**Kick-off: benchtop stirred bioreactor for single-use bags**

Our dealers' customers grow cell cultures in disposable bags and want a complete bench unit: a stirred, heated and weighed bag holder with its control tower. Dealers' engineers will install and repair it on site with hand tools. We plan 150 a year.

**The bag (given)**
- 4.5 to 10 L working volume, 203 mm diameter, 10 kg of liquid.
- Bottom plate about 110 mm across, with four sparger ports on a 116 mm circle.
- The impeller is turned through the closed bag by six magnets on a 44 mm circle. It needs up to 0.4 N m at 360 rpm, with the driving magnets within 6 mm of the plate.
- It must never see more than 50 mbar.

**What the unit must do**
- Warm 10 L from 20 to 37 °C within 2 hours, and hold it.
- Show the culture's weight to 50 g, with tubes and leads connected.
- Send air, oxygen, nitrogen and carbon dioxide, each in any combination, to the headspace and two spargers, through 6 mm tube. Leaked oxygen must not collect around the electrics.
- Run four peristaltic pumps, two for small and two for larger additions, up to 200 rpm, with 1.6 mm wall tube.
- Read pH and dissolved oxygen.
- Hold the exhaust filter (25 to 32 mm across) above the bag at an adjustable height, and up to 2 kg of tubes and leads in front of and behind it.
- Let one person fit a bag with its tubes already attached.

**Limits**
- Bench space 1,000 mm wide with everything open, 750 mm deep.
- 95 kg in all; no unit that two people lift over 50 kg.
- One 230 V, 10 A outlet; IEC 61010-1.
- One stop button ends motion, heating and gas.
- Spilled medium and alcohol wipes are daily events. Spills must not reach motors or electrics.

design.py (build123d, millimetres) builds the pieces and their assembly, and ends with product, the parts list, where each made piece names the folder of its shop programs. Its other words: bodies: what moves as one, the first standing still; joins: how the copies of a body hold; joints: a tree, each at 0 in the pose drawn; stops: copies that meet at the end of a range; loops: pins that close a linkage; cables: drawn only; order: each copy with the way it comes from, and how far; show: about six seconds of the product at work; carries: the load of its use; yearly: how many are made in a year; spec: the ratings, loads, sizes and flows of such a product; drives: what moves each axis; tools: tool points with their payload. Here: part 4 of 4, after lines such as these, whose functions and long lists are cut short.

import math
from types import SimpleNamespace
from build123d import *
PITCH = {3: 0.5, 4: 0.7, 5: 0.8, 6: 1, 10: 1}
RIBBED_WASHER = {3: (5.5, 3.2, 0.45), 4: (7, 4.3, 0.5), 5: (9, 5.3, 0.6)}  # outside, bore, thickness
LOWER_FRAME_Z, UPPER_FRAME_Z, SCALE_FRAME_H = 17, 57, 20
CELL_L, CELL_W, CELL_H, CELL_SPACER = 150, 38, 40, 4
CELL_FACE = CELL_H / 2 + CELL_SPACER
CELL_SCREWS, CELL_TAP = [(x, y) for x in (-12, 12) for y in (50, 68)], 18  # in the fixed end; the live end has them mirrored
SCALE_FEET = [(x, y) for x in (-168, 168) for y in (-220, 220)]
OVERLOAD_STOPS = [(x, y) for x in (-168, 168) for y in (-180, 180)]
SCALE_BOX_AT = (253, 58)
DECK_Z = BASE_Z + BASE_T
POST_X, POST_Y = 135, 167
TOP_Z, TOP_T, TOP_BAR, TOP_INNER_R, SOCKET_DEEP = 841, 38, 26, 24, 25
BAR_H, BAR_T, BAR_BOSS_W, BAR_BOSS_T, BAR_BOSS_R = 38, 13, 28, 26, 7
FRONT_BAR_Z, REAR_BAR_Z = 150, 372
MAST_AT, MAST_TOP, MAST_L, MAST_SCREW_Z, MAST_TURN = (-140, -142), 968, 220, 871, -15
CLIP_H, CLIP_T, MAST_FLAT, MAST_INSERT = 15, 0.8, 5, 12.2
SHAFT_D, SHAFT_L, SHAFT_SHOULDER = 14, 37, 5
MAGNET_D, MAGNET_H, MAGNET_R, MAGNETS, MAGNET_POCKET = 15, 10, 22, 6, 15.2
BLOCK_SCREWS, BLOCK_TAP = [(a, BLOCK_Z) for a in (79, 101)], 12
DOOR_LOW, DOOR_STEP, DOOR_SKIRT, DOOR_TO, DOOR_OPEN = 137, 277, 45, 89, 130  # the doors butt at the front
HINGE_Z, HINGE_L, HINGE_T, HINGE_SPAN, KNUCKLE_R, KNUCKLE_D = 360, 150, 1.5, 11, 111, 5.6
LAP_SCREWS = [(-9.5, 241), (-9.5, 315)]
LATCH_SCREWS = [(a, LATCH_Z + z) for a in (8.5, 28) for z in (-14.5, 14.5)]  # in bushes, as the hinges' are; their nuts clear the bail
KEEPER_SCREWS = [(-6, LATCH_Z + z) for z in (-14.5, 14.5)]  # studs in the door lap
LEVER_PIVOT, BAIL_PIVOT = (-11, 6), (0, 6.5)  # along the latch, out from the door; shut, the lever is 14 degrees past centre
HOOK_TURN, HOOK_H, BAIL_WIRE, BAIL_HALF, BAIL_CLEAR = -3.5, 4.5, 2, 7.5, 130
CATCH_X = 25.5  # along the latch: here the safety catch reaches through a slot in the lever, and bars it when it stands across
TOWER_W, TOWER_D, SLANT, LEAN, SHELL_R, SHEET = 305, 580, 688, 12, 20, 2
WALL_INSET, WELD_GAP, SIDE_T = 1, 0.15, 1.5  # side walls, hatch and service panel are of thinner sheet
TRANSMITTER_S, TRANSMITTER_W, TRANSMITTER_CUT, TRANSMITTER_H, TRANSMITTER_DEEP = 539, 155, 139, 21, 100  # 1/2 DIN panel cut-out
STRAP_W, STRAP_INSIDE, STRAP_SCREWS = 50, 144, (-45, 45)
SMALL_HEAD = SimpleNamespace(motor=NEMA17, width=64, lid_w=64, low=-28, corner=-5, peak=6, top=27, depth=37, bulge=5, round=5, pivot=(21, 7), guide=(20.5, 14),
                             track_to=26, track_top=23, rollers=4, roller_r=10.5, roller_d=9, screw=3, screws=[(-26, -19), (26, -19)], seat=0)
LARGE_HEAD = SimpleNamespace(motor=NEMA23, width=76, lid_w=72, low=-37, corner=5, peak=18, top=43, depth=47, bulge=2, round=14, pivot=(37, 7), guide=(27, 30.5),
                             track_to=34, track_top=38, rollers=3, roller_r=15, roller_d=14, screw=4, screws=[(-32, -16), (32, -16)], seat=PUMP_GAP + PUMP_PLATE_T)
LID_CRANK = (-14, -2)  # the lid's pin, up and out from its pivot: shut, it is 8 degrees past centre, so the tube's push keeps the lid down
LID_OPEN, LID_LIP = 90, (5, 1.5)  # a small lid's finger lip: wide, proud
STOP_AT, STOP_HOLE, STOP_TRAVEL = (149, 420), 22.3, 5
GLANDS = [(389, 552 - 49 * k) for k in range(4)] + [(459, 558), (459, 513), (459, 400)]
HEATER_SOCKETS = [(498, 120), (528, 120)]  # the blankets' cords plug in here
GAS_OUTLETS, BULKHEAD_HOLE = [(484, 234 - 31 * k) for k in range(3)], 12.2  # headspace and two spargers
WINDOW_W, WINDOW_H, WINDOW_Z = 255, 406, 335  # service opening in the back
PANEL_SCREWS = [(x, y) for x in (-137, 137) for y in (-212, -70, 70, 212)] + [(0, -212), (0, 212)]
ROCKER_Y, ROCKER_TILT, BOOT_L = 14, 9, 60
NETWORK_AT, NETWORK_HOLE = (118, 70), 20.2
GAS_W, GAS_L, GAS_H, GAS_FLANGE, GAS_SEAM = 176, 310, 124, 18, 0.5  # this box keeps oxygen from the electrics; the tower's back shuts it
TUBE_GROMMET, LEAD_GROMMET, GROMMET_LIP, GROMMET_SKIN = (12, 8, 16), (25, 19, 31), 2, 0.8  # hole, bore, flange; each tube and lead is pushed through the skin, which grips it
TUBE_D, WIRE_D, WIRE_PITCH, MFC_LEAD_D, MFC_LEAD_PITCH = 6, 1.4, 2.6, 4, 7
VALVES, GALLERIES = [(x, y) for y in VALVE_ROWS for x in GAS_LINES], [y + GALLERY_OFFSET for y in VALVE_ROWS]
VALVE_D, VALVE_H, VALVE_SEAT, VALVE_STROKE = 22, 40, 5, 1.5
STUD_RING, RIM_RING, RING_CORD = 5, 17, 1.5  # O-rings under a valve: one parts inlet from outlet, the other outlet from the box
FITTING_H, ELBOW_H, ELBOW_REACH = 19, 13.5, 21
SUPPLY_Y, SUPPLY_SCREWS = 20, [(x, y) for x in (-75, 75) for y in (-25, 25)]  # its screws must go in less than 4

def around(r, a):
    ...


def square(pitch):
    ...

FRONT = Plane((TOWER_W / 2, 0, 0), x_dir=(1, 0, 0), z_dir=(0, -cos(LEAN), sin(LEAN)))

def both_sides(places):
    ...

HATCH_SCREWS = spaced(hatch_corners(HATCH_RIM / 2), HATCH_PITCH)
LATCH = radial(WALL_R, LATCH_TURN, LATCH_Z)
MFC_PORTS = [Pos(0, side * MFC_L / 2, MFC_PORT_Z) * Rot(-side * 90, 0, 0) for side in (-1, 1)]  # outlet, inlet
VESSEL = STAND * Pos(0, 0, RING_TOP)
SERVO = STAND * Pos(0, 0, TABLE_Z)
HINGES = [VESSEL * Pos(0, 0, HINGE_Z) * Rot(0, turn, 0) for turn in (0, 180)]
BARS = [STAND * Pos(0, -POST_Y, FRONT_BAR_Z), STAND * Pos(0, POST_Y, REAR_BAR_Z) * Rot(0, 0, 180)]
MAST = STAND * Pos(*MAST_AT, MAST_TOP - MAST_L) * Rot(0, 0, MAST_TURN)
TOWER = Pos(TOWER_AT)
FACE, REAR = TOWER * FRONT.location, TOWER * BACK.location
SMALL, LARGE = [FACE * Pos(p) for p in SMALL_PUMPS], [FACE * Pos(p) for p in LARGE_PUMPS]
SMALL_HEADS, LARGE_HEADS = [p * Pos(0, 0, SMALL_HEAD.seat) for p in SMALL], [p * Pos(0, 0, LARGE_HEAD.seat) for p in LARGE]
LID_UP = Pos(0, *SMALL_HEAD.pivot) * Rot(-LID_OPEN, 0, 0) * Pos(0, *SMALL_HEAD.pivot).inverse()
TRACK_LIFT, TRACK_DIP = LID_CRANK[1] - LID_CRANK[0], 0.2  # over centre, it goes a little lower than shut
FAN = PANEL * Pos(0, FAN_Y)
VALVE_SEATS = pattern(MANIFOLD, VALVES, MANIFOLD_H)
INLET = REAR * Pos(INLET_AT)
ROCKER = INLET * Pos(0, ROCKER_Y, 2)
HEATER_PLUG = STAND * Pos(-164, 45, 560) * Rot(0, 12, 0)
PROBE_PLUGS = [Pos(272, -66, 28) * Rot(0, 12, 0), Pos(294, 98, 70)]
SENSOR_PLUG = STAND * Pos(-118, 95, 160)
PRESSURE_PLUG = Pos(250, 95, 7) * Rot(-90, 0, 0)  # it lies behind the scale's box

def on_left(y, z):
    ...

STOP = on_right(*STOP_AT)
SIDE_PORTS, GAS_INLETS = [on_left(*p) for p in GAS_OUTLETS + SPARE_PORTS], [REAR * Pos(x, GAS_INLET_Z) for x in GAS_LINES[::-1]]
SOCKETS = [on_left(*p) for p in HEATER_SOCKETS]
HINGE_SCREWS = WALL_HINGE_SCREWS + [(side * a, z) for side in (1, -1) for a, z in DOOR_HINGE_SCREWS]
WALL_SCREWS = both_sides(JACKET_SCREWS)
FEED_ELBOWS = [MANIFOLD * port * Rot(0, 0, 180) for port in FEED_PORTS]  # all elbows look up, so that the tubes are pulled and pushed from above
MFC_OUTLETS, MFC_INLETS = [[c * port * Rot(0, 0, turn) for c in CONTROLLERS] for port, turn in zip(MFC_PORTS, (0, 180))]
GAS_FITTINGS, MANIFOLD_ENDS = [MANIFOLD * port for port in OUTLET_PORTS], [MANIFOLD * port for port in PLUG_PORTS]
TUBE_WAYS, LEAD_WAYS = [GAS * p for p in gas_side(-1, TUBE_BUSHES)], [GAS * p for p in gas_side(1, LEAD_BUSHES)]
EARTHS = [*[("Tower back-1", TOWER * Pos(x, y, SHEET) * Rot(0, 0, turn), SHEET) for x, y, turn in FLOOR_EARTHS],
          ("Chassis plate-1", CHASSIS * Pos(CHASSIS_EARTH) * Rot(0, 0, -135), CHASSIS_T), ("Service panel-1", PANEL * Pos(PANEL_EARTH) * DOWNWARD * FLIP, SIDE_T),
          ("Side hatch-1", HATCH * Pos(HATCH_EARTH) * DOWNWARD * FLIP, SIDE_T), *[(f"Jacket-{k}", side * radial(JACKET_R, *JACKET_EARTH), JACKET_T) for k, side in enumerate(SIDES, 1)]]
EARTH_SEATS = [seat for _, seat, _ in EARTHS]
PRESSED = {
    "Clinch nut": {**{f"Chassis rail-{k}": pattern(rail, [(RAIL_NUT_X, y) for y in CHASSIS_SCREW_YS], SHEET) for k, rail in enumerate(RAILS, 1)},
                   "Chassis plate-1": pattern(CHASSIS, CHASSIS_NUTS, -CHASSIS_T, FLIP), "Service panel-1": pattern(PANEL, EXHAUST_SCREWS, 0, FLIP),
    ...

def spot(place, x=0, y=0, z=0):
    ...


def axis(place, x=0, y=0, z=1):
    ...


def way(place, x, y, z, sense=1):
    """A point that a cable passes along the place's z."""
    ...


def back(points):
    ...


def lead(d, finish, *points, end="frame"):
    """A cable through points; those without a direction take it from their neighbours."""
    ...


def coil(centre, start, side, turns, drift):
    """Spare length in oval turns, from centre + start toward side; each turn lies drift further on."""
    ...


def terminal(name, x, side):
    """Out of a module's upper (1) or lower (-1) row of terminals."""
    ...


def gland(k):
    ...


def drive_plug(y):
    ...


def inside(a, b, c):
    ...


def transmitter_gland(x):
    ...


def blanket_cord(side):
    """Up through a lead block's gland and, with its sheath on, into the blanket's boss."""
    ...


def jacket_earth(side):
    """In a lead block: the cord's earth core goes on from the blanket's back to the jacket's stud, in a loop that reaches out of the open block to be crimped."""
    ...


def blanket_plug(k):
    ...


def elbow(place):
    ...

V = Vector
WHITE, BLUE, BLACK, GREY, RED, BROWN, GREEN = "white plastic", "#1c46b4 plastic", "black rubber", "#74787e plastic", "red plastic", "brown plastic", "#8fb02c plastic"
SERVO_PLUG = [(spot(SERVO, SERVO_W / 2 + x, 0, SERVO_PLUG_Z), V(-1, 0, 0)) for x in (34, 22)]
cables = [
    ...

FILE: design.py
    *[lead(TUBE_D, BLUE, *elbow(port), ((elbow(port)[1][0] + elbow(feed)[1][0]) / 2 + V(0, 0, 28), V(0, -1, 0)), *back(elbow(feed))) for port, feed in zip(MFC_OUTLETS, FEED_ELBOWS)],
    *[lead(TUBE_D, BLUE, way(port, 0, 0, FITTING_H), way(bushed, 0, 0, 4), (spot(bushed) + V(8 * k - 44, 22, 12), V(0, 1, 0.7)), spot(TOWER, 20 + 7 * k, 390, 118 - 4 * k), spot(TOWER, 44, 420, outlet[1] - 26),
           (spot(TOWER, 55, 458, outlet[1] - 4), V(0, 1, 0.2)), *[way(on_left(*outlet), 0, 0, z) for z in (-26, -16)])
      for k, (port, bushed, outlet) in enumerate(zip(GAS_FITTINGS, TUBE_WAYS, GAS_OUTLETS))],
    *[lead(4, BROWN, *terminal("Heater relay", x, -1), inside(x + 52, -178, 112), spot(TOWER, 80, y - 22, 148), spot(TOWER, 48, y - 2, 138), way(socket, 0, 0, -15)) for x, socket, (y, _) in zip((7.5, 0), SOCKETS, HEATER_SOCKETS)],
    # Leads to the stand; they hang slack, so that they don't pull on the scale
    lead(5, WHITE, *terminal("Controller", 11.25, 1), inside(-20, 205, 100), inside(100, 217, 88), *gland(0), V(254, 24, 526), V(254, 21, 443), V(277, 10, 344),
         *coil((258, -14, 205), (0, 0, 80), (-28, -16, 0), 4.5, (-1, 5, 1.5)), V(267, 35, 148), V(213, 109, 234), V(120, 140, 268), V(-50, 140, 270), V(-104, 122, 268), way(SENSOR_PLUG, 0, 0, 70, -1), end="sensor plug"),
    lead(6, BLUE, *transmitter_gland(-10), spot(TOWER, 120, 300, 562), spot(TOWER, 56, 381, 542), *gland(1), V(249, 27, 474), V(254, 19, 329), (V(255, -16, 199), V(0, 0, -1)), (V(278, 5, 161), V(1, 1, 0)), (V(300, 27, 197), V(0, 0, 1)), V(266, 66, 262),
         *coil((208, 84, 368), (40, 0, -72), (24, -30, 12), 1.875, (9, 5, 0))[1:], V(256, 84, 262), V(278, -30, 150), way(PROBE_PLUGS[0], 0, 0, 48, -1)),
    lead(6, BLUE, *transmitter_gland(-40), spot(TOWER, 90, 300, 548), spot(TOWER, 34, 335, 540), spot(TOWER, 43, 387, 478), *gland(2), V(250, 33, 434), V(257, 32, 320), (V(257, 18, 171), V(0, 0, -1)), (V(276, 42, 140), V(1, 1, 0)), (V(298, 64, 176), V(0, 0, 1)), V(268, 90, 262),
         *coil((226, 100, 370), (28, 0, -74), (24, -30, 9), 1.875, (-4, 8, -6))[1:], V(258, 120, 262), V(290, 104, 180), way(PROBE_PLUGS[1], 0, 0, 48, -1)),
    lead(7, BLACK, *drive_plug(-28), inside(92, -10, 128), inside(98, 48, 108), *gland(3), V(244, 21, 387), V(222, 4, 290), V(216, -30, 200),
         *coil((238, -70, 142), (-22, 32, 0), (-10, -12, -68), 4.5, (4, 6, 2)), V(235, -20, 232), V(175, -2, 200), *SERVO_PLUG),
    lead(6, GREY, *terminal("Filter relay", 7.5, 1), inside(84, -80, 130), inside(104, 60, 160), inside(104, 190, 165), *gland(4), V(250, 110, 499), V(225, 160, 330), V(130, 200, 240), V(-40, 195, 240), V(-100, 150, 370), V(-140, 112, 600),
         *coil((-152, 112, 762), (26, -26, 0), (0, 0, 72), 4.5, (-2, -7, -1)), V(-160, 68, 690), way(HEATER_PLUG, 0, 0, 78, -1), end="heater plug"),
    lead(5, GREY, *blanket_plug(0), (V(258, 134, 80), V(-1, 0, 0)), V(234, 126, 120), V(226, 104, 240), V(210, 84, 286),
         *coil((180, 62, 222), (10, 0, 68), (-20, -27, 3), 5.5, (1, -7, -1)), V(216, 26, 215), V(196, 8, 280), (V(156, 5, 297), V(-1, 0, 0)), *blanket_cord(0)),
    lead(5, GREY, *blanket_plug(1), (V(258, 164, 80), V(-1, 0, 0)), V(232, 160, 120), V(218, 152, 215), V(180, 144, 270), V(140, 132, 298),
         V(9, 136, 297), V(-77, 124, 297), V(-124, 78, 297), (V(-119, 24, 297), V(0, -1, 0)), *blanket_cord(1)),
    jacket_earth(0), jacket_earth(1),
    lead(5, WHITE, *terminal("Pressure monitor", 7.5, 1), inside(98, 178, 120), *gland(5), V(254, 104, 490), V(258, 128, 330), V(246, 186, 140), V(250, 190, 30), way(PRESSURE_PLUG, 0, 0, 48, -1)),
    lead(5, WHITE, *terminal("Scale amplifier", 7.5, -1), inside(58, 90, 132), inside(110, 68, 149), *gland(6), V(254, 103, 370), V(238, 110, 200), V(255, 110, 70), (V(*SCALE_BOX_AT, 50) + V(0, 25, 0), V(0, -1, 0))),
    lead(2, BLACK, V(-161, 90, 1015), V(-165, 90, 953), V(-158, 90, 886), V(-156, 90, 846), V(-155, 92, 824), V(-142, 92, 816), V(-119, 90, 838), V(-120, 90, 880), V(-136, 90, 886), V(-158, 90, 882)),
    lead(2, BLACK, *coil((256, -4, 288), (-3, 16, 5), (0, -2, 8), 1, (2, 0, 0))), lead(2, BLACK, *coil((-175, 115, 709), (-5, -19, -3), (-7, 4, -4), 1, (0, 0, 2))),  # ties round the white and the grey coil
    lead(4, BLACK, (V(*SCALE_BOX_AT, 9) - V(38, 0, 0), V(-1, 0, 0)), V(150, 40, 8), V(80, 30, 14), V(52, 30, 41), (V(CELL_W / 2, 30, 45), V(-1, 0, 0))),
]


# ---- Lists for the product
def n(piece, first=1, last=None):
    return [f"{piece}-{k}" for k in range(first, (last or first) + 1)]


def ones(*pieces, k=1):
    return [f"{piece}-{k}" for piece in pieces]


def rounded(v):
    return [round(c, 4) for c in v]


def put(names, side, travel):
    return {"put": names, "from": rounded(side), "travel": travel}


def group(name, steps, side, travel):
    return [{"group": name, "steps": steps}, put(["@" + name], side, travel)]


def radially(piece, first, places, sense):
    """One step for each screw or nut round the vessel, from outside (1) or inside (-1)."""
    return [put(n(piece, first + k), (*around(sense, a), 0), 25) for k, (a, _) in enumerate(places)]


def made(folder, material, finish, **more):
    return {"folder": folder, "material": material, "finish": finish, **more}


def unit(name, material, finish, grams, threads=(), **more):
    return {"bought": name, "material": material, "finish": finish, "grams": grams, **({"threads": list(threads)} if threads else {}), **more}


def thread(d, start, end, male=False, pitch=None):
    return {"male": male, "d": d, "pitch": pitch or PITCH[d], "from": list(start), "to": list(end)}


def along_z(d, z0, z1, male=False, pitch=None, at=((0, 0),)):
    return [thread(d, (x, y, z0), (x, y, z1), male, pitch) for x, y in at]


def standard(name):
    return {"bought": name, "finish": "stainless steel"}


def ribbed_washer(d):
    outside, hole, thickness = RIBBED_WASHER[d]
    return unit(f"ribbed safety washer S{d}, {hole} x {outside} x {thickness}", STEEL, BRUSHED, round(0.006 * (outside ** 2 - hole ** 2) * thickness, 2))


def hinge(name, on, moves, place, direction, **more):
    return {"name": name, "type": "hinge", "on": on, "moves": moves, "at": rounded(spot(place)), "axis": rounded(direction), **more}


def slide(name, moves, place, direction, low, high, **more):
    return {"name": name, "type": "slide", "on": "frame", "moves": moves, "at": rounded(spot(place)), "axis": rounded(direction), "range": [low, high], **more}


UP, DOWN, LEFT, RIGHT, FORE, AFT = V(0, 0, 1), V(0, 0, -1), V(-1, 0, 0), V(1, 0, 0), V(0, -1, 0), V(0, 1, 0)
OUT, SLOPE = FRONT.z_dir, FRONT.y_dir
WINDOW_WAY, HATCH_WAY = spot(REAR, 0, WINDOW_Z, -200), spot(TOWER, TOWER_W / 2, 200, 250)
STEEL, BRUSHED, ACETAL, ALUMINIUM = "stainless steel 304", "stainless steel", "acetal (POM)", "aluminium 6061-T6"
ALUMINIUM_SHEET, CREAM, CHARCOAL = "aluminium 5052-H32", "#e2dfd0 plastic", "#34353c plastic"
SCALE = "weighing platform 400 x 500, 60 kg by 20 g, single-point load cell"
SERVO_MOTOR = "brushless servo motor NEMA 34, 24 V, 1.1 N m rated, 3 N m peak, with encoder"
SMALL_MOTOR, LARGE_MOTOR = "stepper motor NEMA 17, 42 x 48, D shaft 5, 0.55 N m, 1.7 A", "stepper motor NEMA 23, 56 x 76, tapped flange, D shaft 8, 1.9 N m, 2.8 A"
SMALL_PUMP, LARGE_PUMP = "flip-top peristaltic pump head 114, four rollers", "flip-top peristaltic pump head 313, three rollers, on ball bearings"
ANALYSER, STOP_BUTTON = "pH and dissolved oxygen transmitter, 1/2 DIN, 24 V 5 W", "panel stop switch for a 22 mm hole, fluted red 40 mm mushroom, latching, two NC contacts, 24 V"
MAINS_INLET = "IEC appliance inlet with switch and fuse, C14, 10 A, screwed"
DOOR_HINGE, DRAW_LATCH, COOLING_FAN = "stainless butt hinge 150 x 42, leaves curved to R107.5", "stainless toggle latch 80 x 38 with wire bail, catch plate and sprung safety catch, M4 holes, 200 N", "axial fan 80 x 80 x 25 with plug-in lead, 24 V 2 W, 64 m3/h"
GAS_VALVE = "screw-in solenoid valve 2/2 for a manifold, hexagon 14, closed at rest, 24 V 0.7 W, 7 bar, FKM, cleaned for oxygen"
GROMMET, SPONGE = "rubber grommet, blind, for a {0} mm hole, {0} x {1}, 2 mm panel", "self-adhesive closed-cell EPDM sponge strip 10 x 9, cut to length"
PUMPS = [("Small", 1, SMALL_HEAD, SMALL_HEADS[0]), ("Small", 2, SMALL_HEAD, SMALL_HEADS[1]), ("Large", 1, LARGE_HEAD, LARGE_HEADS[0]), ("Large", 2, LARGE_HEAD, LARGE_HEADS[1])]


def pump_pieces(size, h, name, motor, body_finish, grams):
    body, face, rotor, roller, track, lid, case, armature, bearing = grams
    tapped_case = along_z(h.motor.hole, 0, -5, at=square(h.motor.pitch))
    return {f"{size} pump body": unit(name, "PA6-GF30", body_finish, body), f"{size} pump face": unit(name, "PA6-GF30", CHARCOAL, face),
            f"{size} pump rotor": unit(name, *(("PA6-GF30", "grey plastic") if h is SMALL_HEAD else (STEEL, BRUSHED)), rotor), f"{size} pump roller": unit(name, "PA6", "light grey plastic", roller),
            f"{size} pump track": unit(name, "PA6-GF30", CHARCOAL, track), f"{size} pump lid": unit(name, "PA6-GF30", CREAM, lid),
            f"{size} motor case": unit(motor, "laminated steel", "black paint", case, tapped_case), f"{size} motor rotor": unit(motor, "steel", "ground steel", armature),
            f"{size} motor bearing": unit(motor, "bearing steel 100Cr6", "ground steel", bearing)}


def roller_names(size, k, h):
    return n(f"{size} pump roller", h.rollers * (k - 1) + 1, h.rollers * k)


def pump_joints(number, size, k, h, place):
    opened = number == 1
    return [hinge(f"pump {number}", "frame", f"rotor {number}", place, -OUT),
            hinge(f"lid {number}", "frame", f"lid {number}", place * Pos(0, *h.pivot), LEFT, range=[-LID_OPEN * opened, LID_OPEN * (not opened)], holds_by=ones(f"{size} pump lid", f"{size} pump body", k=k)),
            slide(f"track {number}", f"track {number}", place * Pos(0, h.track_top, h.guide[1]), SLOPE, -TRACK_LIFT * opened - TRACK_DIP, TRACK_LIFT * (not opened))]


def pump_loop(number, size, k, h, place):
    pin = place * (LID_UP if number == 1 else Location()) * Pos(h.lid_w / 2 - 7.5, h.pivot[0] + LID_CRANK[0], h.pivot[1] + LID_CRANK[1])
    return {"type": "slot", "between": [f"track {number}", f"lid {number}"], "at": rounded(spot(pin)), "axis": [1, 0, 0], "along": rounded(OUT)}


def reach_in(names, place, side, travel):
    """A step inside the tower: along side, across to the service opening, and through it."""
    return {"put": names, "path": [rounded(side * travel), rounded(WINDOW_WAY - spot(place) - side * travel), rounded(AFT * 300)]}


def one_by_one(piece, first, places, side, travel):
    return [reach_in(n(piece, first + k), place, side, travel) for k, place in enumerate(places)]


def by_hatch(names, place, side, travel):
    """The same, through the front opening of the right wall."""
    across = HATCH_WAY - spot(place) - side * travel
    return {"put": names, "path": [rounded(side * travel), rounded(V(0, across.Y, across.Z)), rounded(RIGHT * TOWER_W)]}


def fixings(piece, sheet):
    """The copies of a nut or standoff that are pressed into this sheet."""
    sheets = [name for name, places in PRESSED[piece].items() for _ in places]
    return [f"{piece}-{k}" for k, name in enumerate(sheets, 1) if name == sheet]


def pump_steps(size, k, h):
    """The motor is held in from the side; every screw goes in from the front."""
    seat, large = (SMALL if h is SMALL_HEAD else LARGE)[k - 1], h is LARGE_HEAD
    motor = ones(f"{size} motor case", f"{size} motor rotor", k=k) + n(f"{size} motor bearing", 2 * k - 1, 2 * k)
    head = ones(*[f"{size} pump {part}" for part in ("body", "rotor", "track", "lid")], k=k) + roller_names(size, k, h) + large * n("Large pump bearing", 2 * k - 1, 2 * k)
    return [*large * [put(n("Large pump gasket", k), OUT, 40), put(n("Pump plate", k), OUT, 40)], by_hatch(motor, seat * Pos(0, 0, -h.motor.length / 2), -OUT, 40),
            *[put(n(piece, 4 * k - 3, 4 * k), OUT, 20) for piece in (f"Lock washer M{h.motor.hole}", f"{size} motor screw")],
            put(head, OUT, 60), put(n(f"{size} head screw", 2 * k - 1, 2 * k), OUT, 60), put(n(f"{size} pump face", k), OUT, 30)]


EARTH_SET = ("Toothed washer", "Earth terminal", "Earth nut")


def earth_steps(k, travel=20):
    out = axis(EARTH_SEATS[k - 1])
    return [put(n("Earth stud", k), -out, 20), *[put(n(piece, k), out, travel) for piece in EARTH_SET]]


platform = ones("Scale lower frame", "Scale upper frame", "Scale pan", "Load cell", "Bubble level") + n("Scale foot", 1, 4) + n("Overload stop", 1, 4) + n("Pan pad", 1, 4) + n("Cell screw", 1, 8)
motor_steps = [
    {"put": ones("Servo case", "Servo stator", "Servo rotor", "Servo front bearing", "Servo rear bearing", "Servo encoder")}, put(n("Shaft key"), RIGHT, 12),
    *group("disc", [{"put": n("Drive disc")}, put(n("Drive magnet", 1, MAGNETS), UP, 20)], UP, 60), put(n("Disc washer"), UP, 50), put(n("Lock washer M5", 5), UP, 50), put(n("Disc screw"), UP, 60)]
drive_steps = [
    {"put": n("Motor table")}, put(n("Cap ring"), UP, 20), put(n("Drive cap"), UP, 20), put(n("Cap screw", 1, 4), DOWN, 30),
    *group("motor", motor_steps, DOWN, 90), put(n("Lock washer M5", 1, 4), DOWN, 100), put(n("Servo screw", 1, 4), DOWN, 100)]
vessel_steps = [
    {"put": n("Vessel wall")},
    *[step for k, side in ((1, RIGHT), (2, LEFT)) for step in (
        *group(f"jacket {k}", [{"put": n("Jacket", k)}, put(n("Jacket lug", 2 * k - 1, 2 * k), side, 30), earth_steps(7 + k)[0],
                               *group(f"lead block {k}", [{"put": n("Lead block", k)}, put(n("Block gland", k), DOWN, 20)], side, 30),
                               *radially("Block screw", 2 * k - 1, both_sides(BLOCK_SCREWS)[2 * k - 2:2 * k], -1)], side, 60),
        # The sleeves hang on drift pins through the jacket's holes, which the screws then push out
        *radially("Wall sleeve", 8 * k - 7, WALL_SCREWS[8 * k - 8:8 * k], -1), put(n("Heating blanket", k), -side, 25))],
    *radially("Wall screw", 1, WALL_SCREWS, -1), *radially("Nut washer", 1, WALL_SCREWS, 1), *radially("Wall nut", 1, WALL_SCREWS, 1),
    # Cord and earth core now hang out of the open block: the lug is crimped and nutted, the cord led down through the gland, and the bond measured before the cover goes on
    *[step for k, side in ((1, RIGHT), (2, LEFT)) for step in (*earth_steps(7 + k, 40)[1:], put(n("Block cover", k), side, 20), put(n("Block cover screw", 2 * k - 1, 2 * k), side, 20))],
    *group("left door", [{"put": n("Door lap")}, *radially("Lap stud", 1, LAP_SCREWS, -1), *radially("Keeper stud", 1, KEEPER_SCREWS, -1), put(n("Left door"), V(*around(1, LAP_SCREWS[0][0])), 20),
                         *[step for piece, first in (("Wall sleeve", 17), ("Lap washer", 1), ("Nut washer", 17), ("Wall nut", 17)) for step in radially(piece, first, LAP_SCREWS, 1)],
                         *radially("Wall sleeve", 19, KEEPER_SCREWS, 1)], FORE, 60),
    put(n("Right door"), FORE, 60),
    put(ones("Hinge wall leaf", "Hinge door leaf"), RIGHT, 30), put(ones("Hinge wall leaf", "Hinge door leaf", k=2), LEFT, 30),
    *radially("Hinge bush", 1, HINGE_SCREWS, -1), *radially("Hinge screw", 1, HINGE_SCREWS, -1), *radially("Nut washer", 19, HINGE_SCREWS, 1), *radially("Hinge nut", 1, HINGE_SCREWS, 1),
    put(ones("Latch base", "Latch lever", "Latch bail", "Latch keeper", "Latch catch"), V(*around(1, KEEPER_SCREWS[0][0])), 30),  # along the keeper's studs
    *radially("Hinge bush", 13, LATCH_SCREWS, -1), *radially("Hinge screw", 13, LATCH_SCREWS, -1),
    *radially("Nut washer", 31, LATCH_SCREWS + KEEPER_SCREWS, 1), *radially("Hinge nut", 13, LATCH_SCREWS + KEEPER_SCREWS, 1)]
stand_steps = [
    {"put": n("Base plate")}, put(n("Table leg", 1, 4), UP, 20), put(n("Leg screw", 1, 4), DOWN, 30), *group("drive", drive_steps, UP, 130), put(n("Plate screw", 1, 4), UP, 30),
    put(n("Pillar", 1, 4), UP, 20), put(n("Frame screw", 5, 8), DOWN, 30),
    *group("seat", [{"put": n("Vessel ring")}, put(n("Floor plate", 1, 2), UP, 20), put(n("Plate screw", 5, 8), DOWN, 30), put(n("Vessel stud", 1, 4), UP, 20)], UP, 40),
    put(n("Frame screw", 9, 12), UP, 30), *group("vessel", vessel_steps, UP, 40), put(n("Vessel nut", 1, 4), UP, 14),
    put(n("Post", 1, 4), UP, 20), put(n("Frame screw", 1, 4), DOWN, 30), put(n("Stand foot", 1, 4), DOWN, 20),
    *[step for k, side in ((1, FORE), (2, AFT)) for step in (
        *group(f"bar {k}", [{"put": n("Crossbar", k)}, put(n("Thumb insert", 2 * k - 1, 2 * k), side, 20)], UP, 740), put(n("Thumb screw", 2 * k - 1, 2 * k), side, 20))],
    *group("top", [{"put": n("Top frame")}, put(n("Thumb insert", 5), LEFT, 20), put(n("Mast bush"), DOWN, 20)], UP, 40), put(n("Frame screw", 13, 16), UP, 30), put(n("Tie mount"), RIGHT, 20), put(n("Mount screw"), RIGHT, 20),
    *group("mast", [{"put": n("Mast")}, put(n("Filter clip"), axis(MAST, 0, -1, 0), 20), put(n("Clip screw"), axis(MAST, 0, -1, 0), 60)], UP, 180), put(ones("Mast screw", "Bush screw"), LEFT, 20)]
gas_steps = [
    {"put": n("Gas box")}, put(fixings("Gas standoff", "Gas box-1") + fixings("Cover standoff", "Gas box-1"), DOWN, 20), put(fixings("Clinch nut", "Gas box-1") + n("Corner strip", 1, 2), UP, 130),
    put(n("Tube bush", 1, 3), LEFT, 15), put(ones("Wire bush", "Lead bush"), RIGHT, 15),
    *group("manifold", [{"put": n("Gas manifold")}, put(n("Gas elbow", 1, 4), AFT, 15), put(n("Gas fitting", 1, 3), LEFT, 15), put(n("Plug seal", 1, 3), RIGHT, 15), put(n("Manifold plug", 1, 3), RIGHT, 15),
                        *[step for k in range(1, len(VALVES) + 1) for step in group(f"sealed valve {k}", [
                            {"put": ones("Gas valve", "Valve plunger", k=k)}, put(ones("Stud O-ring", "Rim O-ring", k=k), DOWN, 10)], UP, 50)]], UP, 130), put(n("Manifold screw", 1, 4), UP, 130),
    *[step for k in range(1, 5) for step in group(f"gas line {k}", [{"put": n("Flow controller", k)}, put(n("Gas elbow", 4 + k), FORE, 40), put(n("Gas elbow", 8 + k), AFT, 40)], UP, 130)],
    put(n("Controller screw", 1, 8), UP, 130)]
RAIL_MODULES = [ones("Gas module", "Controller", "Network switch", "Scale amplifier", "Safety relay", "Pressure monitor"), ones("Breaker", "Terminals", "Contactor", "Motor contactor") + n("Heater relay", 1, 2)]

chassis_steps = [
    {"put": n("Chassis plate")}, put(n("Board standoff", 1, 4) + fixings("Clinch nut", "Chassis plate-1"), FORE, 20), *earth_steps(5), put(n("Chassis bush", 1, 3), AFT, 20),
    put(n("Power supply"), FORE, 20), put(n("Rail screw", 1, 4), AFT, 20),
    put(n("Mounting rail", 1, 2) + n("Wiring duct"), AFT, 20), put(n("Rail screw", 5, 10), AFT, 50), put(n("Servo drive"), AFT, 20), put(n("Chassis screw", 5, 6), AFT, 90),
    put(n("Pump board"), AFT, 20), put(n("Board screw", 1, 4), AFT, 20),
    *[put([name], AFT, 20) for names in RAIL_MODULES for name in names]]
panel_steps = [
    {"put": n("Service panel")}, *earth_steps(6), put(fixings("Clinch nut", "Service panel-1"), FORE, 10), put(ones("Fan frame", "Fan rotor"), FORE, 20), put(n("Fan filter", 1, 2), AFT, 20),
    put(n("Fan screw", 1, 4) + n("Filter screw", 1, 4), AFT, 40), put(n("Toothed washer", 10, 13), FORE, 8), put(n("Fan nut", 1, 4), FORE, 8)]
shell_steps = [
    {"put": n("Tower shell")}, put(fixings("Small clinch nut", "Tower shell-1"), -OUT, 10), put(fixings("Foot nut", "Tower shell-1"), UP, 10), put(fixings("Cover standoff", "Tower shell-1"), FORE, 10),
    # The walls are tacked into the shell while it is still open and springs; the back then closes the band
    *[step for k, wall, side in ((1, "Left wall-1", LEFT), (2, "Right wall-1", RIGHT)) for step in group(wall[:-2].lower(), [
        {"put": n("Chassis rail", k)}, put(fixings("Clinch nut", f"Chassis rail-{k}"), FORE, 10), put([wall], side, 20), put(fixings("Grip nut", wall) + fixings("Cover standoff", wall), -side, 10),
        *(k == 1) * [put(fixings("Outlet standoff", wall), side, 30)]], side, 60)],
    *group("back", [{"put": n("Tower back")}, put(fixings("Small clinch nut", "Tower back-1") + fixings("Cover standoff", "Tower back-1"), FORE, 10),
                    put(fixings("Foot nut", "Tower back-1"), UP, 10), put(n("Earth stud", 1, 4), DOWN, 20)], (AFT + DOWN).normalized(), 60)]
SIDE_COUNT, GLAND_NUTS = len(SIDE_PORTS), len(GLANDS + HEATER_SOCKETS)
tower_steps = [
    *shell_steps, put(n("Tower foot", 1, 4), DOWN, 20),
    *[step for k, side in ((1, LEFT), (2, RIGHT)) for step in (put(n("Side grip", k), side, 20), put(n("Grip screw", 3 * k - 2, 3 * k), side, 30))],
    put(ones("Transmitter case", "Transmitter gasket", "Transmitter keypad", "Transmitter keys", "Transmitter display") + n("Cover screw", 1, 4), OUT, 120),
    put(n("Transmitter strap"), -OUT, 520), put(n("Grip screw", 7, 8), -OUT, 420),
    *[step for size, k, h, _ in PUMPS for step in pump_steps(size, k, h)],
    put(ones("Stop body", "Stop head"), RIGHT, 30), *[{"put": n(piece), "path": [rounded(LEFT * 80), rounded(AFT * TOWER_D)]} for piece in ("Stop nut", "Stop contacts")],
    put(n("Cable gland", 1, len(GLANDS)) + n("Heater socket", 1, 2) + n("Gas bulkhead", 1, SIDE_COUNT), LEFT, 30), put(n("Gland nut", 1, GLAND_NUTS) + n("Bulkhead nut", 1, SIDE_COUNT), RIGHT, TOWER_W + 10),
    put(n("Gas bulkhead", SIDE_COUNT + 1, SIDE_COUNT + 4) + ones("Network socket", "Mains inlet", "Mains rocker"), AFT, 45), put(n("Inlet screw", 1, 2), AFT, 20),
    *one_by_one("Bulkhead nut", SIDE_COUNT + 1, GAS_INLETS, FORE, 40), reach_in(n("Socket nut"), REAR * Pos(NETWORK_AT), FORE, 40), reach_in(n("Inlet boot"), INLET, FORE, 45),
    *[{"put": n(piece, 1, 4), "path": [rounded(UP * 250), rounded(RIGHT * TOWER_W)]} for piece in EARTH_SET],
    put(n("Port plug"), LEFT, 20), put(n("Outlet gasket"), RIGHT, TOWER_W + 10),
    *group("outlet cover", [{"put": n("Outlet cover")}, put(n("Tube bush", 4, 6), RIGHT, 20)], RIGHT, TOWER_W + 10), put(n("Outlet screw", 1, 2), RIGHT, TOWER_W + 10),
    # Box and lid are set down a little ahead, and pushed back into the seal
    {"put": n("Back seal"), "path": [[0, -30, 30], [0, 0, 120], [0, 60, 0]]},
    {"group": "gas", "steps": gas_steps}, {"put": ["@gas"], "path": [[0, -4, 0], [0, 0, 150], [0, GAS_L + 30, 0]]}, put(n("Box screw", 1, 4), DOWN, 20),
    {"put": n("Lid gasket"), "path": [[0, 0, 20], [0, GAS_L + 30, 0]]}, {"put": n("Gas lid"), "path": [[0, -4, 0], [0, 0, 20], [0, GAS_L + 30, 0]]},
    {"put": n("Box screw", 5, 10), "path": [[0, 0, 100], [0, GAS_L + 30, 0]]},
    *group("chassis", chassis_steps, AFT, 330), put(n("Chassis screw", 1, 4), AFT, 290),
    put(n("Panel gasket"), AFT, 20), *group("service panel", panel_steps, AFT, 50), put(n("Panel screw", 1, len(PANEL_SCREWS)), AFT, 20),
    put(n("Hatch gasket"), RIGHT, 20), *group("hatch", [{"put": n("Side hatch")}, *earth_steps(7)], RIGHT, 30), put(n("Panel screw", len(PANEL_SCREWS) + 1, len(PANEL_SCREWS + HATCH_SCREWS)), RIGHT, 20)]

product = {
    "name": "Benchtop single-use bioreactor, 10 L",
    "yearly": 150,
    "pieces": {
        "Base plate": made("base_plate", STEEL, BRUSHED), "Post": made("post", STEEL, BRUSHED), "Pillar": made("pillar", STEEL, BRUSHED), "Table leg": made("table_leg", STEEL, BRUSHED),
        "Top frame": made("top_frame", ACETAL, WHITE), "Crossbar": made("crossbar", ACETAL, WHITE), "Mast": made("mast", STEEL, BRUSHED), "Mast bush": made("mast_bush", STEEL, BRUSHED),
        "Motor table": made("motor_table", STEEL, BRUSHED), "Cap ring": made("cap_ring", STEEL, BRUSHED), "Drive cap": made("drive_cap", ACETAL, WHITE), "Drive disc": made("drive_disc", ALUMINIUM, "aluminium"),
        "Vessel ring": made("vessel_ring", STEEL, BRUSHED), "Floor plate": made("floor_plate", STEEL, BRUSHED), "Vessel wall": made("vessel_wall", "PP", WHITE),
        "Jacket": made("jacket", STEEL, BRUSHED), "Jacket lug": made("jacket_lug", STEEL, BRUSHED), "Vessel nut": made("vessel_nut", ACETAL, WHITE), "Lead block": made("lead_block", ACETAL, WHITE),
        "Right door": made("right_door", "PP", WHITE), "Left door": made("left_door", "PP", WHITE), "Door lap": made("door_lap", STEEL, BRUSHED),
        "Block cover": made("block_cover", ACETAL, WHITE), "Wall sleeve": made("wall_sleeve", STEEL, BRUSHED), "Hinge bush": made("hinge_bush", STEEL, BRUSHED),
        "Tower shell": made("tower_shell", STEEL, BRUSHED), "Tower back": made("tower_back", STEEL, BRUSHED), "Left wall": made("left_wall", STEEL, BRUSHED), "Right wall": made("right_wall", STEEL, BRUSHED),
        "Chassis rail": made("chassis_rail", STEEL, BRUSHED), "Chassis plate": made("chassis_plate", ALUMINIUM_SHEET, "aluminium"),
        "Service panel": made("service_panel", STEEL, BRUSHED), "Side hatch": made("side_hatch", STEEL, BRUSHED), "Transmitter strap": made("transmitter_strap", STEEL, BRUSHED),
        "Pump plate": made("pump_plate", ALUMINIUM, "aluminium"), "Large pump gasket": made("large_pump_gasket", "foam", BLACK), "Hatch gasket": made("hatch_gasket", "foam", BLACK), "Panel gasket": made("panel_gasket", "foam", BLACK),  # closed-cell EPDM
        "Side grip": made("side_grip", ACETAL, "black plastic"), "Gas box": made("gas_box", ALUMINIUM_SHEET, "aluminium"), "Gas lid": made("gas_lid", ALUMINIUM_SHEET, "aluminium"), "Gas manifold": made("gas_manifold", ALUMINIUM, "aluminium"),
        "Outlet cover": made("outlet_cover", ALUMINIUM, "aluminium"), "Outlet gasket": made("outlet_gasket", "foam", BLACK), "Lid gasket": made("lid_gasket", "foam", BLACK),
        "Pump board": made("pump_board", "FR4", "green"),

        "Scale lower frame": unit(SCALE, "steel", "#343c78 paint", 4800, along_z(10, LOWER_FRAME_Z, LOWER_FRAME_Z + SCALE_FRAME_H, pitch=1.5, at=SCALE_FEET + OVERLOAD_STOPS)),
        "Scale upper frame": unit(SCALE, "steel", "#343c78 paint", 4800), "Scale pan": unit(SCALE, STEEL, BRUSHED, 2700),
        "Load cell": unit(SCALE, "aluminium", "aluminium", 450, [thread(6, (x, side * y, -side * CELL_FACE), (x, side * y, side * (CELL_TAP - CELL_FACE))) for side in (-1, 1) for x, y in CELL_SCREWS]),
        "Cell screw": unit(SCALE, "steel", "zinc steel", 5, along_z(6, -4, -20, True)),
        "Scale foot": unit(SCALE, "steel", BLACK, 60, along_z(10, LOWER_FRAME_Z, LOWER_FRAME_Z + SCALE_FRAME_H, True, 1.5)),
        "Overload stop": unit(SCALE, "steel", "zinc steel", 30, along_z(10, LOWER_FRAME_Z + 2, UPPER_FRAME_Z - 7, True, 1.5)),
        "Pan pad": unit(SCALE, "rubber", BLACK, 2), "Bubble level": unit(SCALE, "acrylic", "clear", 3),
        "Scale interface": unit("weighing interface box, 24 V", "ABS", "#3a3c44 plastic", 280),
        "Servo case": unit(SERVO_MOTOR, "aluminium", "black paint", 800), "Servo stator": unit(SERVO_MOTOR, "laminated steel", "copper", 900),
        "Servo rotor": unit(SERVO_MOTOR, "steel", "ground steel", 560, along_z(5, SHAFT_L, SHAFT_L - 14)), "Servo encoder": unit(SERVO_MOTOR, "FR4", "green", 10),
        "Servo front bearing": unit(SERVO_MOTOR, "bearing steel 100Cr6", "ground steel", 39), "Servo rear bearing": unit(SERVO_MOTOR, "bearing steel 100Cr6", "ground steel", 22),
        "Shaft key": unit("parallel key DIN 6885 A 5 x 5 x 25", "steel C45", "steel", 5), "Drive magnet": {"bought": "MAGNET 15x10"}, "Disc washer": unit("large washer 5.3 x 20 x 2", STEEL, BRUSHED, 5),
        "Heating blanket": unit("silicone heating blanket 230 V 150 W on a metal back, with moulded cord; two zones, each with thermostat and thermal fuse", "silicone", "#2e181c rubber", 130),
        "Hinge wall leaf": unit(DOOR_HINGE, STEEL, BRUSHED, 55), "Hinge door leaf": unit(DOOR_HINGE, STEEL, BRUSHED, 42),
        "Latch base": unit(DRAW_LATCH, STEEL, BRUSHED, 33), "Latch catch": unit(DRAW_LATCH, STEEL, BRUSHED, 1.4), "Latch lever": unit(DRAW_LATCH, STEEL, BRUSHED, 12), "Latch bail": unit(DRAW_LATCH, "stainless spring steel 301", BRUSHED, 2, flexible=True), "Latch keeper": unit(DRAW_LATCH, STEEL, BRUSHED, 9),
        "Filter clip": unit("stainless spring tool clip, 25 to 32 mm", "stainless spring steel 301", BRUSHED, 13), "Tie mount": unit("screwed cable tie mount 26 x 38", "PA6", "black plastic", 4),
        "Thumb screw": unit("knurled thumb screw M5 x 10, head 13", STEEL, "black plastic", 4, along_z(5, 0, -10, True)),
        "Mast screw": unit("knurled thumb screw M5 x 14, head 13", STEEL, "black plastic", 5, along_z(5, 0, -14, True)), "Bush screw": unit("knurled thumb screw M4 x 5, head 7.5", STEEL, "black plastic", 1.5, along_z(4, 0, -5, True)),
        "Stand foot": unit("rubber foot with stud 25 x 15, M6 x 8", "rubber", BLACK, 14, along_z(6, 0, 8, True)), "Tower foot": unit("rubber foot with stud 25 x 20, M6 x 10", "rubber", BLACK, 17, along_z(6, 0, 10, True)),
        "Filter heater plug": unit("circular cable coupler 7/8 inch, 3 pole, touch-proof socket contacts", "PA6", "black plastic", 45), "Probe plug": unit("probe plug VP6", "brass", "nickel", 30), "Sensor plug": unit("circular plug M12, 4 pole", "brass", "nickel", 30),
        "Pressure plug": unit("keyed plug for the bag's pressure sensor, 4 pole", "PA6", "black plastic", 12),
        "Heater socket": unit("sealed panel socket M12, keyed, 2 poles and earth, 250 V 4 A", "brass", "nickel", 20, along_z(16, 0, -10, True, 1.5) + along_z(12, 4, -5, pitch=1)),
        "Blanket plug": unit("sealed angled plug M12, keyed, 2 poles and earth, 250 V 4 A", "PA6", "black plastic", 24, along_z(12, 0, -8, True, 1)),
        "Transmitter case": unit(ANALYSER, "PC", "#a9aeab plastic", 800, along_z(5, -TRANSMITTER_DEEP, 12 - TRANSMITTER_DEEP, at=[(x, 0) for x in STRAP_SCREWS])),
        "Transmitter gasket": unit(ANALYSER, "foam", BLACK, 2.5), "Transmitter keypad": unit(ANALYSER, "PET", "#1f5fb8 plastic", 20), "Transmitter keys": unit(ANALYSER, "silicone", "#dcdde0 plastic", 8),
        "Transmitter display": unit(ANALYSER, "glass", "#4b6e62 plastic", 30), "Cover screw": unit(ANALYSER, STEEL, BRUSHED, 2),
        **pump_pieces("Small", SMALL_HEAD, SMALL_PUMP, SMALL_MOTOR, CHARCOAL, (40, 15, 7, 1, 14, 14, 260, 105, 5)),
        **pump_pieces("Large", LARGE_HEAD, LARGE_PUMP, LARGE_MOTOR, CREAM, (110, 40, 70, 4, 50, 40, 700, 380, 12)), "Large pump bearing": unit(LARGE_PUMP, "bearing steel 100Cr6", "ground steel", 6),
        "Stop body": unit(STOP_BUTTON, "PA6", "black plastic", 14, along_z(22, -13, -0.5, True, 1.5)), "Stop head": unit(STOP_BUTTON, "PA6", "#d8403c plastic", 14),
        "Stop nut": unit(STOP_BUTTON, "PA6", "grey plastic", 4, along_z(22, -SIDE_T - 6, -SIDE_T, pitch=1.5)), "Stop contacts": unit(STOP_BUTTON, "PA6", "grey plastic", 28),
        "Cable gland": unit("cable gland M16 x 1.5 with sealing ring, black, for 4.5 to 10 mm", "PA6", "black plastic", 6.4, along_z(16, 0, -7, True, 1.5)), "Gland nut": unit("gland locknut M16 x 1.5", "PA6", "black plastic", 1.3, along_z(16, 0, 5, pitch=1.5)),
        "Gas bulkhead": unit("self-sealing push-in bulkhead union M12 x 1, 6 mm tube", "brass", "nickel", 18, along_z(12, 0, -16, True, 1)), "Bulkhead nut": unit("panel nut M12 x 1", "brass", "nickel", 2, along_z(12, 0, 4, pitch=1)),
        "Network socket": unit("RJ45 panel coupler M20 x 1.5", "PA6", "black plastic", 14, along_z(20, 0, -24, True, 1.5)), "Socket nut": unit("panel nut M20 x 1.5", "PA6", "black plastic", 2, along_z(20, 0, 5, pitch=1.5)),
        "Mains inlet": unit(MAINS_INLET, "PA6", "black plastic", 28), "Mains rocker": unit(MAINS_INLET, "PC", "red plastic", 1.5), "Inlet boot": unit("insulating boot for an appliance inlet", "rubber", BLACK, 18),
        "Earth terminal": unit("earth lug DIN 46234 4-2.5, crimped, 1 to 2.5 mm2", "copper", "tin", 0.7), "Toothed washer": unit("toothed lock washer DIN 6797 A 4.3", STEEL, BRUSHED, 0.15),
        **{f"Lock washer M{d}": ribbed_washer(d) for d in RIBBED_WASHER}, "Nut washer": ribbed_washer(4),
        "Block gland": unit("sealed cable gland M12 x 1.5, IP68, for 3.5 to 7 mm", "PA6", "light grey plastic", 4, along_z(12, 0, -7, True, 1.5)),
        "Chassis bush": unit("nylon snap bush for a 20 mm hole in 3 mm sheet", "PA6", "black plastic", 0.6), "Tube bush": unit(GROMMET.format(*TUBE_GROMMET), "rubber", BLACK, 0.9, flexible=True),
        **{name: unit(GROMMET.format(*LEAD_GROMMET), "rubber", BLACK, 3, flexible=True) for name in ("Wire bush", "Lead bush")},
        "Back seal": unit(SPONGE, "foam", BLACK, 5), "Corner strip": unit(SPONGE, "foam", BLACK, 1.5), "Port plug": unit("blanking plug for a 6 mm push-in fitting", "PA6", "#d2562a plastic", 1),
        **{name: {"bought": f"ORING {inside}x{RING_CORD}", "material": "rubber FKM", "finish": BLACK} for name, inside in (("Stud O-ring", STUD_RING), ("Rim O-ring", RIM_RING))},
        "Flow controller": unit("mass flow controller 24 V 4 W, 1 L/min, with shut-off valve and foot plate", "stainless steel 316", "aluminium", 500,
                                [thread(10, spot(port), spot(port, 0, 0, -8)) for port in MFC_PORTS]),
        "Gas valve": unit(GAS_VALVE, "brass", "nickel", 55, along_z(5, 0, -5, True)), "Valve plunger": unit(GAS_VALVE, "stainless steel 430", BRUSHED, 6),
        "Gas fitting": unit("push-in pneumatic fitting M10 x 1 with captive FKM seal, 6 mm tube, straight, 10 bar", "brass", "nickel", 13, along_z(10, 0, -6, True)),
        "Gas elbow": unit("push-in elbow M10 x 1 with captive FKM seal, 6 mm tube, swivelling, 10 bar", "brass", "nickel", 18, along_z(10, 0, -6, True)),
        "Manifold plug": unit("screw plug DIN908 M10x1, steel, hexagon socket 5", "mild steel S235", "zinc steel", 7.3, along_z(10, -1.5, -8, True)),
        "Plug seal": unit("flat sealing ring DIN 7603 10 x 13.5 x 1, copper, for M10", "copper", "copper", 0.55),
        "Power supply": unit("enclosed power supply 24 V 450 W, 18.8 A, 225 x 124 x 35", "aluminium", "aluminium", 900, along_z(4, 0, 4, at=SUPPLY_SCREWS)),
        "Mounting rail": unit("DIN rail 35 x 7.5 x 230", "steel", "zinc steel", 76), "Wiring duct": unit("slotted wiring duct 25 x 40 x 200", "PVC", "grey plastic", 40),
        "Controller": unit("DIN rail controller with remote input and output, 24 V 8 W", "PC", "dark grey plastic", 380), "Network switch": unit("DIN rail Ethernet switch, 24 V 3 W", "PC", "blue plastic", 160),
        "Scale amplifier": unit("DIN rail load cell amplifier, 24 V 3 W", "PC", "light grey plastic", 130), "Safety relay": unit("DIN rail safety relay, two channels, 24 V 8 A", "PA6", "yellow plastic", 190),
        "Breaker": unit("DIN rail circuit breaker with 30 mA residual current trip, two poles, 230 V 6 A", "PA6", "white plastic", 220), "Terminals": unit("DIN rail terminal blocks with fuses and earth terminal, 24 V 32 A", "PA6", "grey plastic", 90),
        "Contactor": unit("DIN rail contactor, 230 V 9 A, coil 24 V", "PA6", "dark grey plastic", 170), "Heater relay": unit("DIN rail solid state relay, 230 V 10 A, control 24 V", "PA6", "black plastic", 180),
        "Motor contactor": unit("DIN rail contactor with mirror contact, 24 V 25 A direct current, coil 24 V", "PA6", "dark grey plastic", 190),
        "Pressure monitor": unit("DIN rail bag pressure monitor with two-pole trip relay, 24 V 2 W, contacts 8 A", "PC", "light grey plastic", 130),
        "Gas module": unit("DIN rail input and output module for four flow controllers and twelve valves, 24 V 2 W", "PC", "dark grey plastic", 130),
        "Servo drive": unit("servo drive with safe torque off, 24 V, 8 A rated, 20 A peak", "aluminium", "black paint", 380),
        "Fan frame": unit(COOLING_FAN, "PBT-GF30", "black plastic", 44), "Fan rotor": unit(COOLING_FAN, "PBT-GF30", "dark grey plastic", 30), "Fan filter": unit("louvred fan filter with finger guard, 80 mm", "ABS", "black plastic", 24),

        "Frame screw": standard("ISO10642 M6x25"), "Leg screw": standard("ISO10642 M5x25"), "Plate screw": standard("ISO10642 M5x20"), "Mount screw": standard("ISO10642 M4x12"), "Inlet screw": standard("ISO10642 M3x10"),
        "Servo screw": standard("ISO4762 M5x16"), "Disc screw": standard("ISO4762 M5x12"), "Cap screw": standard("ISO4762 M4x25"), "Large motor screw": standard("ISO4762 M4x12"), "Large head screw": standard("ISO4762 M4x12"),
        "Block screw": standard("ISO7380 M4x12"), "Wall screw": standard("ISO10642 M4x14"), "Hinge screw": standard("ISO10642 M4x14"), "Clip screw": standard("ISO7380 M4x8"),
        "Grip screw": standard("ISO7380 M5x12"), "Small motor screw": standard("ISO7380 M3x6"), "Small head screw": standard("ISO4762 M3x10"), "Box screw": standard("ISO7380 M4x8"),
        "Manifold screw": standard("ISO4762 M4x40"), "Controller screw": standard("ISO7380 M4x10"), "Filter screw": standard("ISO7380 M4x8"),
        "Block cover screw": standard("ISO10642 M3x10"), "Outlet screw": standard("ISO7380 M4x8"), "Outlet standoff": standard("STANDOFF M4x20"), "Lap washer": standard("ISO7089 M4"),
        "Chassis screw": standard("ISO7380 M4x8"), "Rail screw": standard("ISO7380 M4x6"), "Board screw": standard("ISO7380 M3x6"), "Panel screw": standard("ISO7380 M4x6"), "Fan screw": standard("ISO7380 M4x35"),
        "Wall nut": standard("DIN1587 M4"), "Hinge nut": standard("DIN1587 M4"), "Fan nut": standard("ISO4032 M4"), "Small clinch nut": standard("CLINCH M3"), "Grip nut": standard("CLINCH M5"), "Foot nut": standard("CLINCH M6"),
        "Vessel stud": standard("ROD M5x20"), "Clinch nut": standard("CLINCH M4"), "Lap stud": standard("STUD M4x12"), "Board standoff": standard("STANDOFF M3x12"), "Cover standoff": standard("STANDOFF M4x4"), "Gas standoff": standard("STANDOFF M4x10"),
        "Earth stud": standard("STUD M4x12"), "Earth nut": standard("ISO4032 M4"), "Keeper stud": standard("STUD M4x15"), "Thumb insert": {"bought": "INSERT M5x6"},
    },
    "bodies": {
        "frame": n("Scale lower frame"),
        "agitator": ones("Servo rotor", "Shaft key", "Drive disc", "Disc washer", "Disc screw") + n("Lock washer M5", 5) + n("Drive magnet", 1, MAGNETS),
        **{f"rotor {i}": ones(f"{size} motor rotor", f"{size} pump rotor", k=k) + roller_names(size, k, h) for i, (size, k, h, _) in enumerate(PUMPS, 1)},  # the rollers also spin on their pins
        **{f"{part} {i}": n(f"{size} pump {part}", k) for i, (size, k, _, _) in enumerate(PUMPS, 1) for part in ("lid", "track")},
        "right door": ones("Right door", "Hinge door leaf", "Latch base") + n("Hinge bush", 7, 9) + n("Hinge screw", 7, 9) + n("Nut washer", 25, 27) + n("Hinge nut", 7, 9)                      + n("Hinge bush", 13, 16) + n("Hinge screw", 13, 16) + n("Nut washer", 31, 34) + n("Hinge nut", 13, 16),
        "left door": ones("Left door", "Door lap", "Latch keeper") + n("Hinge door leaf", 2) + n("Hinge bush", 10, 12) + n("Hinge screw", 10, 12) + n("Nut washer", 28, 30) + n("Hinge nut", 10, 12)
                     + n("Keeper stud", 1, 2) + n("Nut washer", 35, 36) + n("Hinge nut", 17, 18) + n("Lap stud", 1, 2) + n("Wall sleeve", 17, 20) + n("Lap washer", 1, 2) + n("Nut washer", 17, 18) + n("Wall nut", 17, 18),
        **{f"valve {k}": n("Valve plunger", k) for k in range(1, len(VALVES) + 1)},
        "latch lever": n("Latch lever"), "latch bail": n("Latch bail"), "safety catch": n("Latch catch"),
        "front bar": n("Crossbar", 1) + n("Thumb insert", 1, 2) + n("Thumb screw", 1, 2), "rear bar": n("Crossbar", 2) + n("Thumb insert", 3, 4) + n("Thumb screw", 3, 4),
        "mast": ones("Mast", "Filter clip", "Clip screw"), "stop": n("Stop head"), "rocker": n("Mains rocker"), "fan": n("Fan rotor"), "heater plug": n("Filter heater plug"), "sensor plug": n("Sensor plug"),
    },
    "joins": [
        *[[foot, "Scale pan-1", "rests"] for foot in n("Stand foot", 1, 4)],
        ["Bubble level-1", "Scale lower frame-1", "glue"], *[[pad, "Scale upper frame-1", "glue"] for pad in n("Pan pad", 1, 4)],  # the pan only lies on these, and lifts off for cleaning
        *[[magnet, "Drive disc-1", "glue"] for magnet in n("Drive magnet", 1, MAGNETS)],  # poles alternate
        *[[*ones("Small pump rotor", "Small motor rotor", k=k), "press"] for k in (1, 2)],
        *[[f"Jacket lug-{k}", f"Jacket-{(k + 1) // 2}", "weld"] for k in range(1, 5)],  # TIG
        ["Tower back-1", "Tower shell-1", "weld"], *[[wall, band, "weld"] for wall in ones("Left wall", "Right wall") for band in ones("Tower shell", "Tower back")],  # TIG, ground and grained
        ["Chassis rail-1", "Left wall-1", "weld"], ["Chassis rail-2", "Right wall-1", "weld"],  # spot welds
        *[[name, sheet, "press"] for piece, sheets in PRESSED.items() for sheet in sheets for name in fixings(piece, sheet)],
        *[[f"Earth stud-{k}", sheet, "press"] for k, (sheet, _, _) in enumerate(EARTHS, 1)],
        *[[f"Thumb insert-{k}", f"Crossbar-{(k + 1) // 2}" if k < 5 else "Top frame-1", "press"] for k in range(1, 6)],  # knurled inserts, melted in
        *[[stud, "Door lap-1", "press"] for stud in n("Lap stud", 1, 2) + n("Keeper stud", 1, 2)], ["Mast bush-1", "Top frame-1", "press"], ["Inlet boot-1", "Mains inlet-1", "clamp"],
        *[[name, "Chassis plate-1", "snap"] for name in n("Chassis bush", 1, 3)], ["Port plug-1", "Gas bulkhead-4", "press"],  # pushed in, and gripped all round by the collet
        *[[name, "Gas box-1", "snap"] for name in n("Tube bush", 1, 3) + ones("Wire bush", "Lead bush")], *[[name, "Outlet cover-1", "snap"] for name in n("Tube bush", 4, 6)],
        ["Back seal-1", "Tower back-1", "glue"], *[[name, "Gas box-1", "glue"] for name in n("Corner strip", 1, 2)],  # self-adhesive
        *[[name, f"Mounting rail-{k}", "snap"] for k, names in enumerate(RAIL_MODULES, 1) for name in names],
    ],
    "joints": [
        hinge("agitator", "frame", "agitator", SERVO, UP),
        *[joint for i, pump in enumerate(PUMPS, 1) for joint in pump_joints(i, *pump)],
        hinge("right door", "frame", "right door", HINGES[0] * Pos(KNUCKLE_R, 0), UP, range=[0, DOOR_OPEN], after={"bail": BAIL_CLEAR}, holds_by="hand"),
        hinge("left door", "frame", "left door", HINGES[1] * Pos(KNUCKLE_R, 0), DOWN, range=[0, DOOR_OPEN], after={"bail": BAIL_CLEAR, "right door": 30}, holds_by="hand"),
        # The lever lifts first, and slackens the bail, which a finger unhooks; its range is given with the bail off
        hinge("latch", "right door", "latch lever", VESSEL * LATCH * Pos(LEVER_PIVOT[0], 0, LEVER_PIVOT[1]), DOWN, range=[0, 110], after={"bail": BAIL_CLEAR, "safety catch": 90}, holds_by=ones("Latch bail", "Latch keeper")),
        hinge("safety catch", "right door", "safety catch", VESSEL * LATCH * Pos(CATCH_X, 0, 5), axis(VESSEL * LATCH), range=[0, 90], holds_by=ones("Latch catch", "Latch base")),
        hinge("bail", "latch lever", "latch bail", VESSEL * LATCH * Pos(BAIL_PIVOT[0], 0, BAIL_PIVOT[1]), UP, slack=True),
        # The thumb screws are backed off first; they have no joints of their own
        slide("front bar", "front bar", BARS[0] * Pos(POST_X, 0), UP, DECK_Z - FRONT_BAR_Z, TOP_Z - BAR_H - FRONT_BAR_Z, holds_by=["Thumb screw-1", "Post-1"]),
        slide("rear bar", "rear bar", BARS[1] * Pos(POST_X, 0), UP, DECK_Z - REAR_BAR_Z, TOP_Z - BAR_H - REAR_BAR_Z, holds_by=["Thumb screw-3", "Post-4"]),
        slide("mast", "mast", MAST, UP, TOP_Z + TOP_T + CLIP_H + 0.5 - MAST_TOP, TOP_Z + TOP_T + MAST_L - MAST_TOP, type="turn-slide", comes_out=True, holds_by=["Mast screw-1", "Mast-1"]),
        slide("stop", "stop", STOP, LEFT, 0, STOP_TRAVEL, holds_by=ones("Stop head", "Stop body")),  # a twist lets it out again
        hinge("mains switch", "frame", "rocker", ROCKER, axis(ROCKER, 0, 1, 0), range=[0, 2 * ROCKER_TILT], holds_by=ones("Mains rocker", "Mains inlet")),
        hinge("fan", "frame", "fan", FAN, AFT),
        *[slide(f"valve {k}", f"valve {k}", seat * Pos(0, 0, VALVE_SEAT + 10), UP, 0, VALVE_STROKE, holds_by=ones("Valve plunger", "Gas valve", k=k)) for k, seat in enumerate(VALVE_SEATS, 1)],  # coil and spring are left off
        hinge("heater plug", "frame", "heater plug", HEATER_PLUG * Pos(0, 0, 78), AFT, slack=True),  # both dangle from their leads, and swing any way
        hinge("sensor plug", "frame", "sensor plug", SENSOR_PLUG * Pos(0, 0, 70), AFT, slack=True),
    ],
    "stops": [{"joint": "latch", "at": 0, "between": ones("Latch lever", "Latch base")}],
    "loops": [pump_loop(i, *pump) for i, pump in enumerate(PUMPS, 1)],
    "drives": [
        {"joint": "agitator", "by": ["Servo stator-1", "Servo rotor-1"], "rated": 1.1, "peak": 3, "speed": 2160, "brake": False},  # direct, 360 rpm
        *[{"joint": f"pump {i}", "by": ones(f"{size} motor case", f"{size} motor rotor", k=k), "speed": 1200, "brake": False,  # direct, 200 rpm
           **({"rated": 0.35, "peak": 0.5} if h is SMALL_HEAD else {"rated": 1.2, "peak": 1.8})} for i, (size, k, h, _) in enumerate(PUMPS, 1)],
    ],
    "tools": [{"on": "Vessel ring-1", "at": rounded(spot(VESSEL, 0, 0, 150)), "payload_kg": 10}],
    "carries": [{"on": n("Floor plate", 1, 2), "newtons": 110}],
    "cables": cables,
    "order": [
        *tower_steps, put(platform, LEFT, 60), *group("stand", stand_steps, UP, 60),
        put(n("Blanket plug", 1, 2), LEFT, 20), put(n("Scale interface"), AFT, 250), put(n("Pressure plug"), AFT, 150), put(n("Probe plug", 1), FORE, 40), put(n("Probe plug", 2), AFT, 150), put(n("Filter heater plug"), LEFT, 60), put(n("Sensor plug"), LEFT, 100),
    ],
    "show": [
        {"move": {"safety catch": 90}, "seconds": 0.2},
        {"move": {"mains switch": 2 * ROCKER_TILT, "latch": 70, "bail": 50, "lid 1": -LID_OPEN}, "seconds": 0.5},
        {"move": {"bail": BAIL_CLEAR, "lid 3": LID_OPEN}, "seconds": 0.3},
        {"move": {"latch": 0}, "seconds": 0.2},
        {"move": {"right door": 30, "safety catch": 0}, "seconds": 0.3},
        {"move": {"right door": 90, "left door": 90, "agitator": 360, "pump 3": 240, "front bar": 150}, "seconds": 1},
        {"move": {"right door": 30, "left door": 0, "lid 3": 0, "front bar": 0}, "seconds": 0.8},
        {"move": {"right door": 0, "safety catch": 90}, "seconds": 0.3},
        {"move": {"latch": 70}, "seconds": 0.2},
        {"move": {"bail": 50}, "seconds": 0.2},
        {"move": {"latch": 0, "bail": 0, "valve 3": VALVE_STROKE, "valve 5": VALVE_STROKE, "valve 10": VALVE_STROKE}, "seconds": 0.3},
        {"move": {"safety catch": 0}, "seconds": 0.2},
        {"move": {"agitator": 2520, "pump 1": 1080, "pump 2": 1080, "pump 3": 1080, "pump 4": 1080, "fan": 2160}, "seconds": 2.5, "steady": True},
    ],
    "spec": {"grams": 73000,
             "volts": 230, "watts": 580, "hot": {name: 60 for name in n("Heating blanket", 1, 2)},  # their thermostats; the culture is held at 37 C
             # The gases come by tubes from the back, through the flow controllers, and leave by the left wall; only their way through the manifold is listed
             "flows": [{"of": "air", "bar": 1, "in": rounded(spot(FEED_ELBOWS[gas], 0, 12, ELBOW_H)), "out": rounded(spot(GAS_FITTINGS[outlet], 0, 0, 12)), "bore": 1,
                        "open": {f"valve {4 * outlet + gas + 1}": VALVE_STROKE}, "shut": {f"valve {4 * outlet + gas + 1}": 0}} for gas, outlet in enumerate((1, 2, 0, 1))]},
}
